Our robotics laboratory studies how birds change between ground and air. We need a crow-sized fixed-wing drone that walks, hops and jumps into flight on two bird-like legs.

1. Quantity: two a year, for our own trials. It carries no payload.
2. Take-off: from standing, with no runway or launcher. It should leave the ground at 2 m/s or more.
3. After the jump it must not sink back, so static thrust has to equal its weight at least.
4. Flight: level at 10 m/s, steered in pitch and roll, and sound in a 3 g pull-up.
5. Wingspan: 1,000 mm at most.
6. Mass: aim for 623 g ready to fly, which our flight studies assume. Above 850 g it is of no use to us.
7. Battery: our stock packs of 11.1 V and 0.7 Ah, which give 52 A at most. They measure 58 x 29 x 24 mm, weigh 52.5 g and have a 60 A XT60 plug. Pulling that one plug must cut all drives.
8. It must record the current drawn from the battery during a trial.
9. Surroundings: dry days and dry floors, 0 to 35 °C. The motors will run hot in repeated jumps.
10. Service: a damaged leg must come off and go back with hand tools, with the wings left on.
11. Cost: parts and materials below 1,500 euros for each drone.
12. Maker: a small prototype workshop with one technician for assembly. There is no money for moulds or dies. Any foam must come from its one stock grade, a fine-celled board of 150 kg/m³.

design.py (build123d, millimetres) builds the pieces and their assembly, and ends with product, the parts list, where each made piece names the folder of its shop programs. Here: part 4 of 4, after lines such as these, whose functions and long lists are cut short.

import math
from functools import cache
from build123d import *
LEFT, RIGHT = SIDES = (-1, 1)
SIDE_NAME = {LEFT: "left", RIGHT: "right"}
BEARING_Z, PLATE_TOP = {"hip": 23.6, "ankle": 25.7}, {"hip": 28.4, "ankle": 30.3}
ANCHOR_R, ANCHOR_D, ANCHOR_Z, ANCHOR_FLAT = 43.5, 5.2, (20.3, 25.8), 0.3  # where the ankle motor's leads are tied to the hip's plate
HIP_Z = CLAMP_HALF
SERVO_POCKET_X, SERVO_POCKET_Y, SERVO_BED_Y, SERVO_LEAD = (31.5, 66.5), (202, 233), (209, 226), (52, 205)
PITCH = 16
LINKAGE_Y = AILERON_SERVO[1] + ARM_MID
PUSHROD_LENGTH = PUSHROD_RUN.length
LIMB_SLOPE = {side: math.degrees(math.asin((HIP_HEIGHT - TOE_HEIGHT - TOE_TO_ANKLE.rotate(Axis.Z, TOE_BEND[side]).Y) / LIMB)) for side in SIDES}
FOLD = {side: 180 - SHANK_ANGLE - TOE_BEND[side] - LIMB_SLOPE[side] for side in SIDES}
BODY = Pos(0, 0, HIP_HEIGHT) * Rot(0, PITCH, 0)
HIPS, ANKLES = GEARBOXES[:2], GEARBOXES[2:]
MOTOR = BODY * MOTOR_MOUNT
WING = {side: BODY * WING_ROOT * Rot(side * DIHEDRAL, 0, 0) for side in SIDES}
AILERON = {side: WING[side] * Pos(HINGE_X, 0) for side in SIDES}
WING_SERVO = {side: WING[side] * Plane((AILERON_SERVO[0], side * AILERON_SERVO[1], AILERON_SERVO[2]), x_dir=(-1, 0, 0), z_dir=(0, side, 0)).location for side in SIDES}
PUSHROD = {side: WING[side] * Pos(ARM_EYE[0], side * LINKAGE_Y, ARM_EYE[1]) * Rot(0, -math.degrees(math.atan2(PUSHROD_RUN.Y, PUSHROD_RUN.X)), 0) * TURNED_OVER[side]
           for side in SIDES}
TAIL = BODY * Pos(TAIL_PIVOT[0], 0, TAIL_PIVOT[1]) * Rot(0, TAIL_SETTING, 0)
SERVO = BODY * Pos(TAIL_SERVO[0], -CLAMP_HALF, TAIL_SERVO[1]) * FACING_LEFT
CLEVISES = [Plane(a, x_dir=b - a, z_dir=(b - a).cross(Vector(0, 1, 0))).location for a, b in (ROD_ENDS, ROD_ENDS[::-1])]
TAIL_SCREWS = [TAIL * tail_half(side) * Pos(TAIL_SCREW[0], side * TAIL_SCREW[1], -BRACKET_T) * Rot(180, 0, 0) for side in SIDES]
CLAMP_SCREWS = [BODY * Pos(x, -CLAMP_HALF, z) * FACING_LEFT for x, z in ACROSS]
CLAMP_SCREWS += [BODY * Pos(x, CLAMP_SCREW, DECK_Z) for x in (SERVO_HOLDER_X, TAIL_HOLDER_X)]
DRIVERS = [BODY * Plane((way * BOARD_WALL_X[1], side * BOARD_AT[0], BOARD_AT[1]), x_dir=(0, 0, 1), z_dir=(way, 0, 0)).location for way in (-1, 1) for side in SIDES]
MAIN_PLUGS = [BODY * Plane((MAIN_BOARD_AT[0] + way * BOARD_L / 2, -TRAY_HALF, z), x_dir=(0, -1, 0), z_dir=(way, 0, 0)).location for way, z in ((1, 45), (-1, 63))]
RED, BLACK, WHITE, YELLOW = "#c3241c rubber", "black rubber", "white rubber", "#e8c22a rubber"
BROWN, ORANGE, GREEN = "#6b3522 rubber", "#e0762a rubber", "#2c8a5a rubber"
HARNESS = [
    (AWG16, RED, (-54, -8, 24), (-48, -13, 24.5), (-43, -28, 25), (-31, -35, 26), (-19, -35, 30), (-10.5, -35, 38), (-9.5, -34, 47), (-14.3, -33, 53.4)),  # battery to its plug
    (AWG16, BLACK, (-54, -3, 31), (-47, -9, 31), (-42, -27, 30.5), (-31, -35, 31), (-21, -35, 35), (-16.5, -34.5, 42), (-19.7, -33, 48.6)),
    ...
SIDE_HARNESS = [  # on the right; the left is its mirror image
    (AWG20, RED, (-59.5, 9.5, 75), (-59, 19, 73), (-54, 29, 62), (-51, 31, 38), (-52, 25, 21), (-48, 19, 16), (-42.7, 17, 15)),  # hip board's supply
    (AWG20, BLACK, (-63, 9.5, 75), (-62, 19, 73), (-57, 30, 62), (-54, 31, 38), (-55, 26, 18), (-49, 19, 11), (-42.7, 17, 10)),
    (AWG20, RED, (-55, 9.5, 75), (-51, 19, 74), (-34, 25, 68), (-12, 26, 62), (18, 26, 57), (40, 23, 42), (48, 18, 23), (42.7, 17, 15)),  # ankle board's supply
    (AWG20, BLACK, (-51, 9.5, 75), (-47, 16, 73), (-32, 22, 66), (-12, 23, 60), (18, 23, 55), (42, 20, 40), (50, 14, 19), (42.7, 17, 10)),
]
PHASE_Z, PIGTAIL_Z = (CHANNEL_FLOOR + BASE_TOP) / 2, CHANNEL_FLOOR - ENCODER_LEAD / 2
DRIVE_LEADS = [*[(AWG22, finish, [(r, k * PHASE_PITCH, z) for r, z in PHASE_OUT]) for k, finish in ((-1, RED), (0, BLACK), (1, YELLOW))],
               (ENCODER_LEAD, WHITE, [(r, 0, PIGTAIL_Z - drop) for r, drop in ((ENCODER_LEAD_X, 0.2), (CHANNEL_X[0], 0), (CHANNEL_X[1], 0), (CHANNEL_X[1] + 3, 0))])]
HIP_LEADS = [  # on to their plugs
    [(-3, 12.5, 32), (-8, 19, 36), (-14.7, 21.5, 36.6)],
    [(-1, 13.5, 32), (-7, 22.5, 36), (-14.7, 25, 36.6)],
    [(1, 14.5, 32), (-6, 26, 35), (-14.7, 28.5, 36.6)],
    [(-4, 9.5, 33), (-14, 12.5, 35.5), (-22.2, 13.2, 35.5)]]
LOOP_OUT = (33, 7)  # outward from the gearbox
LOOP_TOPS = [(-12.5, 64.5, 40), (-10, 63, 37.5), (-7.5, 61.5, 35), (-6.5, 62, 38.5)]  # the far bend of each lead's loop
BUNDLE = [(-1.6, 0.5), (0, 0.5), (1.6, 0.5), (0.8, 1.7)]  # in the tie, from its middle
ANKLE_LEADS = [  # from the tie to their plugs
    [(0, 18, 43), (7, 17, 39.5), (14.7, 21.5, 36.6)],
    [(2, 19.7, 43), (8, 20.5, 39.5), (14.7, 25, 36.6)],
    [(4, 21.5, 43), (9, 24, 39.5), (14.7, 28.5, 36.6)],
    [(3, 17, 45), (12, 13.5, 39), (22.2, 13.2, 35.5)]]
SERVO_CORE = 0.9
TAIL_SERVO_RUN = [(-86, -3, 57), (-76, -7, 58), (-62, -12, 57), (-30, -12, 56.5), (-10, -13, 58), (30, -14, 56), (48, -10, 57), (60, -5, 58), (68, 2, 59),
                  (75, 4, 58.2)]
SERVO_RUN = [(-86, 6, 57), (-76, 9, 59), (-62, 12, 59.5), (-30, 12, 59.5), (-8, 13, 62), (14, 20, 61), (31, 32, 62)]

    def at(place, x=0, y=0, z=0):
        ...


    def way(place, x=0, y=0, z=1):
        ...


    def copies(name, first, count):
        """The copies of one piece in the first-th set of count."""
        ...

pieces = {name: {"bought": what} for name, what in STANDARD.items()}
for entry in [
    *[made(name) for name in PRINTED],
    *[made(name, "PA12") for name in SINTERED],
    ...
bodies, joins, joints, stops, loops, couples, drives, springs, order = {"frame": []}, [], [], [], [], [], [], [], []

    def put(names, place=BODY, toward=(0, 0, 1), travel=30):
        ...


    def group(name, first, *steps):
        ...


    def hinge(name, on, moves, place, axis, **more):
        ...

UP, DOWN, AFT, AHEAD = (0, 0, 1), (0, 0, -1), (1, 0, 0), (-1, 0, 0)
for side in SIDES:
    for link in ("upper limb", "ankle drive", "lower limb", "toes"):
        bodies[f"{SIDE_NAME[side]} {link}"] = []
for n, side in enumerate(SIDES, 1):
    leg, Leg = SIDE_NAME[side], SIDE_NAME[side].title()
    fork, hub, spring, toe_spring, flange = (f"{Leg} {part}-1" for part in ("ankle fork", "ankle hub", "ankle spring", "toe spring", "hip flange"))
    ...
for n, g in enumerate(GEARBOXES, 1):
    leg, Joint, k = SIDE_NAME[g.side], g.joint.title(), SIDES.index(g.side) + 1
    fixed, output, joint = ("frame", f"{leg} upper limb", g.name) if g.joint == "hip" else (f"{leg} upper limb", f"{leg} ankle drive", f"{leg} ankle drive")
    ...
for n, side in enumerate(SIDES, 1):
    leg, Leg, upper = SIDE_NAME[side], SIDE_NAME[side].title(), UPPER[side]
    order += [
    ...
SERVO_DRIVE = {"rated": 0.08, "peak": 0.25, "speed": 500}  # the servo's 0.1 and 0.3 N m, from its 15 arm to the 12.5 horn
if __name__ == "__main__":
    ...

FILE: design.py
    for n, side in enumerate(SIDES, 1):
        leg, Leg, wing = SIDE_NAME[side], SIDE_NAME[side].title(), WING[side]
        panel, flap, case, arm = f"{Leg} wing-1", f"{Leg} aileron-1", f"Aileron servo case-{n}", f"Aileron servo arm-{n}"
        span = way(wing, 0, 1, 0)
        bodies.update({f"{leg} aileron": [flap, f"Aileron skin-{n}", f"Aileron horn-{n}"], f"{leg} servo arm": [arm],
                       f"{leg} pushrod": [f"Aileron pushrod-{n}", *copies("Pushrod keeper", n, 2)]})
        hinge(f"{leg} aileron", "frame", f"{leg} aileron", AILERON[side] * Pos(0, side * LINKAGE_Y), span, range=[-20, 20], flexes=f"Hinge tape-{n}")
        hinge(f"{leg} servo arm", "frame", f"{leg} servo arm", WING_SERVO[side], span)
        hinge(f"{leg} pushrod", f"{leg} servo arm", f"{leg} pushrod", PUSHROD[side], span)
        loops.append({"between": [f"{leg} pushrod", f"{leg} aileron"], "at": at(PUSHROD[side], PUSHROD_LENGTH), "axis": span})
        drives.append({"joint": f"{leg} aileron", "by": [case, arm], **SERVO_DRIVE})
        joins += [[copy, holder, "glue"] for copy in copies("Spar", n, 2) for holder in (panel, "Wing connector-1")]
        joins += [[a, b, "glue"] for a, b in [(panel, "Wing connector-1"), (case, panel), (f"Wing skin-{n}", panel), (f"Aileron skin-{n}", flap),
                                              (f"Hinge tape-{n}", f"Wing skin-{n}"), (f"Hinge tape-{n}", f"Aileron skin-{n}"), (f"Aileron horn-{n}", flap),
                                              (f"Servo plug-{n}", f"Wing skin-{n}"), (f"Servo hatch-{n}", case)]]  # plug and hatch are taped
        joins += [[keeper, f"Aileron pushrod-{n}", "glue"] for keeper in copies("Pushrod keeper", n, 2)]
        order.append(group(f"{leg} aileron", flap, put(f"Aileron skin-{n}", wing, DOWN, 5)))
        order.append(group(f"{leg} wing", panel, put(copies("Spar", n, 2), wing, DOWN, 10), put([case, arm], wing, DOWN, 25), put(f"Wing skin-{n}", wing, DOWN, 15),
                           put([f"Hinge tape-{n}", f"Servo plug-{n}", f"Servo hatch-{n}"], wing, DOWN, 5), put(f"@{leg} aileron", wing, UP, 15),
                           put(f"Aileron horn-{n}", wing, DOWN, 10), put(f"Aileron pushrod-{n}", PUSHROD[side], (0, 1, 0), 8),
                           put(copies("Pushrod keeper", n, 2), PUSHROD[side], (0, -1, 0), 4)))

    # Tail and propeller
    TAIL_BOLTS = copies("Tail screw", 1, 2)
    PROP_UNIT = [f"Propeller motor {part}-1" for part in ("stator", "windings", "bell", "rotor")]
    TAIL_SKINS = ["Tail top skin-1", "Tail bottom skin-1"]
    bodies.update({"tail": ["Tail plate-1", *TAIL_SKINS, "Tail bracket-1", "Tail pin-1", "Tail lever-1", *TAIL_BOLTS, *copies("Tail washer", 1, 2), *copies("Tail nut", 1, 2)],
                   "tail servo arm": ["Tail servo arm-1"],
                   "tail pushrod": ["Front clevis-1", "Rear clevis-1", "Tail pushrod-1", *copies("Clevis pin", 1, 2)],
                   "propeller": [*PROP_UNIT[2:], "Propeller-1", "Propeller nut-1"]})
    hinge("elevator", "frame", "tail", TAIL, [0, 1, 0], range=[-40, 25])
    hinge("tail servo arm", "frame", "tail servo arm", SERVO, [0, 1, 0])
    hinge("tail pushrod", "tail servo arm", "tail pushrod", CLEVISES[0], [0, 1, 0])
    hinge("propeller", "frame", "propeller", MOTOR, way(MOTOR))
    loops.append({"between": ["tail pushrod", "tail"], "at": at(CLEVISES[1]), "axis": [0, 1, 0]})
    # The controller's current limit holds the 8 x 4 propeller at 11400 rpm and 0.09 N m: its 7.3 N of thrust bear the drone's weight after a jump
    drives += [{"joint": "elevator", "by": ["Tail servo case-1", "Tail servo arm-1"], "rated": 0.11, "peak": 0.33, "speed": 400},
               {"joint": "propeller", "by": [PROP_UNIT[0], PROP_UNIT[3]], "rated": 0.08, "peak": 0.1, "speed": 68400}]
    # The tail's pin holds by its grooves, which are not drawn
    joins += [["Tail pin-1", "Tail bracket-1", "press"], ["Tail lever-1", "Tail bracket-1", "glue"], [TAIL_SKINS[1], "Tail bracket-1", "glue"],
              *[[skin, "Tail plate-1", "glue"] for skin in TAIL_SKINS],
              ["Clevis pin-1", "Front clevis-1", "glue"], ["Clevis pin-2", "Rear clevis-1", "glue"],
              ["Tail pushrod-1", "Front clevis-1", "glue"], ["Tail pushrod-1", "Rear clevis-1", "glue"]]

    # Mounts, and what is taped to them
    joins += [[mount, "Backbone-1", "clamp"] for mount in ("Motor holder-1", "Electronics tray-1", "Wing connector-1", "Servo holder-1", "Leg rest-1", "Tail holder-1",
                                                           "Leg frame-1", "Leg frame-2")]
    # Boards and modules sit on foam tape and peel off; the strap closes by hook and loop; a plug and its socket are one piece
    joins += [[f"Motor control board-{k}", f"Leg frame-{2 - k % 2}", "glue"] for k in (1, 2, 3, 4)]
    joins += [[f"Board trimmer-{k}", f"Motor control board-{k}", "solder"] for k in (1, 2, 3, 4, 5)]
    joins += [[f"{plug} plug-{k}", f"Motor control board-{k}", "solder"] for plug in ("Board power", "Phase") for k in (1, 2, 3, 4)]
    joins += [[plug, f"Motor control board-{k}", "solder"] for k in (1, 2, 3, 4, 5) for plug in copies("Signal plug", k, 2)]
    joins += [["Propeller phase plug-1", "Propeller speed controller-1", "solder"]]
    joins += [[f"{unit}-1", "Electronics tray-1", "glue"] for unit in ("Receiver", "Current sensor", "Inertial sensor", "Card reader")]
    joins += [["Motor control board-5", "Electronics tray-1", "glue"], ["Voltage converter-1", "Receiver-1", "glue"], ["Logger-1", "Card reader-1", "glue"],
              ["Propeller speed controller-1", "Voltage converter-1", "glue"], ["Belly guard-1", "Backbone-1", "glue"], ["Distribution board-1", "Current sensor-1", "glue"],
              ["Battery strap-1", "Battery-1", "tie"], ["Battery strap-1", "Electronics tray-1", "tie"]]

    def bolt(*numbers):
        place = CLAMP_SCREWS[numbers[0] - 1]
        return [put([f"Clamp screw-{k}" for k in numbers], place, UP, 14), put([f"Clamp nut-{k}" for k in numbers], place, DOWN, 5)]

    TO_LEFT, TO_RIGHT = (0, -1, 0), (0, 1, 0)
    order += [
        group("nose", "Motor holder-1", put(PROP_UNIT, MOTOR, UP, 10), put(copies("Propeller motor screw", 1, 3), MOTOR, DOWN, 20)),
        *[group(f"board {k}", [f"Motor control board-{k}", f"Board trimmer-{k}"], put([f"Phase plug-{k}", *copies("Signal plug", k, 2)], BODY, UP, 5)) for k in (1, 2, 3, 4)],
        group("main board", ["Motor control board-5", "Board trimmer-5"], *[put(plug, place, UP, 5) for plug, place in zip(copies("Signal plug", 5, 2), MAIN_PLUGS)]),
        group("tailplane", TAIL_SKINS[1], put("Tail plate-1", TAIL, UP, 20), put(TAIL_SKINS[0], TAIL, UP, 20)),
        group("tail", "Tail bracket-1", put("Tail lever-1", TAIL, TO_LEFT, 5), put("@tailplane", TAIL, UP, 20),
              *[step for k, place in enumerate(TAIL_SCREWS) for step in (put(TAIL_BOLTS[k], place, UP, 14), put(f"Tail washer-{k + 1}", place, DOWN, 8),
                                                                         put(f"Tail nut-{k + 1}", place, DOWN, 8))]),
        group("tail pushrod", "Tail pushrod-1", put("Front clevis-1", CLEVISES[0], AHEAD, 10), put("Rear clevis-1", CLEVISES[1], AHEAD, 10)),
        {"put": ["Backbone-1"]},
        put("@nose", BODY, AHEAD, 15), *bolt(1),
        put("Leg rest-1", BODY, AFT, 70), *bolt(2),
        put("Electronics tray-1"), *bolt(3, 4),
        put("Wing connector-1"), *bolt(5, 6),
        put("Servo holder-1", BODY, TO_LEFT), *bolt(11),
        put("Tail holder-1", BODY, TO_LEFT), *bolt(12),
        put("@left leg", BODY, TO_LEFT, 40), put("@right leg", BODY, TO_RIGHT, 40), *bolt(7, 8, 9, 10),
        put("Frame tie screw-1", BODY, TO_LEFT, 12), put("Frame tie screw-2", BODY, TO_RIGHT, 12),
        *[{"put": [f"@board {k}"], "path": [way(place, 0, 0, 12), way(BODY, 0, 0, -70), way(BODY, -250, 0, 0)]} for k, place in enumerate(DRIVERS, 1)],
        *[put(f"Board power plug-{k}", place, UP, 12) for k, place in enumerate(DRIVERS, 1)],
        *[{"put": [f"Cable tie-{k}"], "in_place": "tied"} for k in (1, 2)],
        put(["Tail servo case-1", "Tail servo arm-1"], SERVO), put(copies("Servo screw", 1, 2), SERVO, UP, 10),
        put("@tail", TAIL, AFT, 20), put("Tail pin-1", TAIL, TO_LEFT, 20),
        {"put": ["@tail pushrod"], "path": [way(BODY, 0, 0, 7), way(BODY, -8, 0, 0), way(BODY, 0, -40, 0)]},
        put(copies("Clevis pin", 1, 2), BODY, TO_LEFT, 8),
        put("Battery-1", BODY, DOWN), {"put": ["Battery strap-1"], "in_place": "wound"},
        {"put": ["@main board"], "path": [way(BODY, 0, -1.5, 0), way(BODY, 0, 0, 50)]},
        *[put(f"{unit}-1") for unit in ("Inertial sensor", "Receiver", "Voltage converter", "Propeller speed controller", "Current sensor", "Distribution board", "Fuse", "Card reader")],
        put("Logger-1", BODY, AFT), put("Propeller phase plug-1", BODY, AHEAD, 5),
        put("Belly guard-1", BODY, DOWN, 100),
        put("@left wing", WING[LEFT], UP, 45), put("@right wing", WING[RIGHT], UP, 45),
        put("Propeller power plug-1"), put(["Battery plug-1", "Balance plug-1"], BODY, TO_LEFT),
        put("Propeller-1", MOTOR, UP, 15), put("Propeller nut-1", MOTOR, UP, 6),
    ]

    # Rails
    #   11.1 V: battery (0.7 Ah, 52 A) > XT60 plug, which is pulled to cut all drives > 40 A fuse in the plus lead > current sensor's input terminal;
    #           its output terminal > plus plane of the distribution board, which is only taped on the sensor; the battery's minus lead > minus plane
    #           the planes feed four leg boards (XT30), the propeller's controller (XT30), the main board and the converter (22 AWG, soldered), and take their returns
    #           the boards limit what they draw from the battery: a leg to 6.5 A, the propeller to 17 A, so 44 A in all for the 0.17 s of a jump
    #           the cells have no board of their own: all controllers stop at 9.6 V, and they are charged through their balance lead
    #   5 V, 3 A: converter > receiver > three servos (0.75 A each when they start); converter > logger > card reader and current sensor; 2.5 A in all
    # Drives and sensors
    #   each leg motor: three phases (4 A, 11 A peak, 22 AWG, MR30) from its board, hips ahead of the axis and ankles behind; its encoder: 5 V, ground, A, B and index
    #   propeller motor: three phases (20 A, 23 A at take-off, 18 AWG, MR30) from its controller; servos, controller and main board: pulses from the receiver, whose failsafe stops them
    #   main board > left hip > left ankle > right ankle > right hip: one twisted CAN pair, with 120 ohms on the first and last board
    #   inertial sensor > main board's encoder input, which no motor uses: 5 V, ground and serial data
    # A signal lead of several cores is one cable, and ties that only bundle the leads are left off
    cables = []

    def lead(d, finish, *points):
        """A cable through points of the airframe, or through (body, place) where it moves with a link."""
        ties = [p if isinstance(p[0], str) else ("frame", BODY * Pos(*p)) for p in points]
        spots = [place.position for _, place in ties]
        runs = [(b - a).normalized() for a, b in zip(spots, spots[1:])]
        ways = [(a + b).normalized() for a, b in zip([runs[0], *runs], [*runs, runs[-1]])]
        cables.append({"d": d, "finish": finish, "through": [[body, at(place), [round(v, 3) for v in along]] for (body, place), along in zip(ties, ways)]})

    for d, finish, *points in HARNESS:
        lead(d, finish, *points)
    for side, hip, ankle in zip(SIDES, HIPS, ANKLES):
        limb, on_side = f"{SIDE_NAME[side]} upper limb", lambda points: [(x, side * y, z) for x, y, z in points]
        for d, finish, *points in SIDE_HARNESS:
            lead(d, finish, *on_side(points))
        for (d, finish, out), to_hip, top, (x, z), to_ankle in zip(DRIVE_LEADS, HIP_LEADS, LOOP_TOPS, BUNDLE, ANKLE_LEADS):
            lead(d, finish, *[("frame", hip.base * Pos(*point)) for point in on_side(out)], *on_side(to_hip))
            _, apart, level = out[-1]
            loop = [(LOOP_OUT[0] + PHASE_Z - level, apart, level + LOOP_OUT[1])]
            tied = [(x, HIP_Z + along, ANCHOR_R + z) for along in (PLATE_TOP["hip"] + 14, PLATE_TOP["hip"], ANCHOR_Z[0])]
            lead(d, finish, *[(limb, ankle.base * Pos(*point)) for point in on_side(out + loop)], *on_side([top, *tied, *to_ankle]))

    x, y = SERVO_LEAD
    UNDER_WING = ((69, -1.3), (80, -1.2), (140, -1.1), (y - 9, -1.4), (y - 1, -0.3), (y + 4.5, 3))
    for apart, finish in zip((-SERVO_CORE, 0, SERVO_CORE), (BROWN, RED, ORANGE)):  # ground, 5 V and pulse of each servo
        lead(SERVO_CORE, finish, *[(a, b, c + apart) for a, b, c in TAIL_SERVO_RUN])
        for side in SIDES:
            lead(SERVO_CORE, finish, *[(a, side * b, c + apart) for a, b, c in SERVO_RUN],
                 *[("frame", WING[side] * Pos(x - apart, side * s, z)) for s, z in ((42, -2), (51, -1.4))])
            lead(SERVO_CORE, finish, *[("frame", WING[side] * Pos(x - apart, side * s, z)) for s, z in UNDER_WING])

    def stance(hip, fold):
        """Both legs alike: the upper limb's angle to the backbone, and the ankle's fold."""
        return {name: round(value, 1) for side in SIDES for name, value in
                ((f"{SIDE_NAME[side]} hip", hip - PITCH + LIMB_SLOPE[side]), (f"{SIDE_NAME[side]} ankle", FOLD[side] - fold))}

    product = {
        "name": "RAVEN legged fixed-wing drone",
        "yearly": 2,
        "pieces": pieces,
        "bodies": bodies,
        "joins": joins,
        "joints": joints,
        "stops": stops,
        "loops": loops,
        "couples": couples,
        "springs": springs,
        "drives": drives,
        "cables": cables,
        "order": order,
        "show": [
            {"move": {"left hip": 20, "left ankle": -15, "right hip": -22, "right ankle": -5, "right toe": -25}, "seconds": 0.8},  # a step
            {"move": {**stance(38, 142), "left toe": 15, "right toe": -10}, "seconds": 1},  # crouch
            {"move": {**stance(-40, 5), "left toe": 0, "right toe": -25, "propeller": 720}, "seconds": 0.7},  # jump
            {"move": {**stance(-30, 5), "elevator": -35, "left aileron": 18, "right aileron": -18, "propeller": 2160}, "seconds": 1.2, "steady": True},  # flight
            {"move": {"elevator": 15, "left aileron": -18, "right aileron": 18, "propeller": 3600}, "seconds": 1.2, "steady": True},
            {"move": {joint: 0 for joint in (*stance(0, 0), "left toe", "right toe", "elevator", "left aileron", "right aileron")} | {"propeller": 4320}, "seconds": 1.1},
        ],
        "spec": {"grams": 623, "volts": 11.1, "size": [None, 1000, None]},
    }
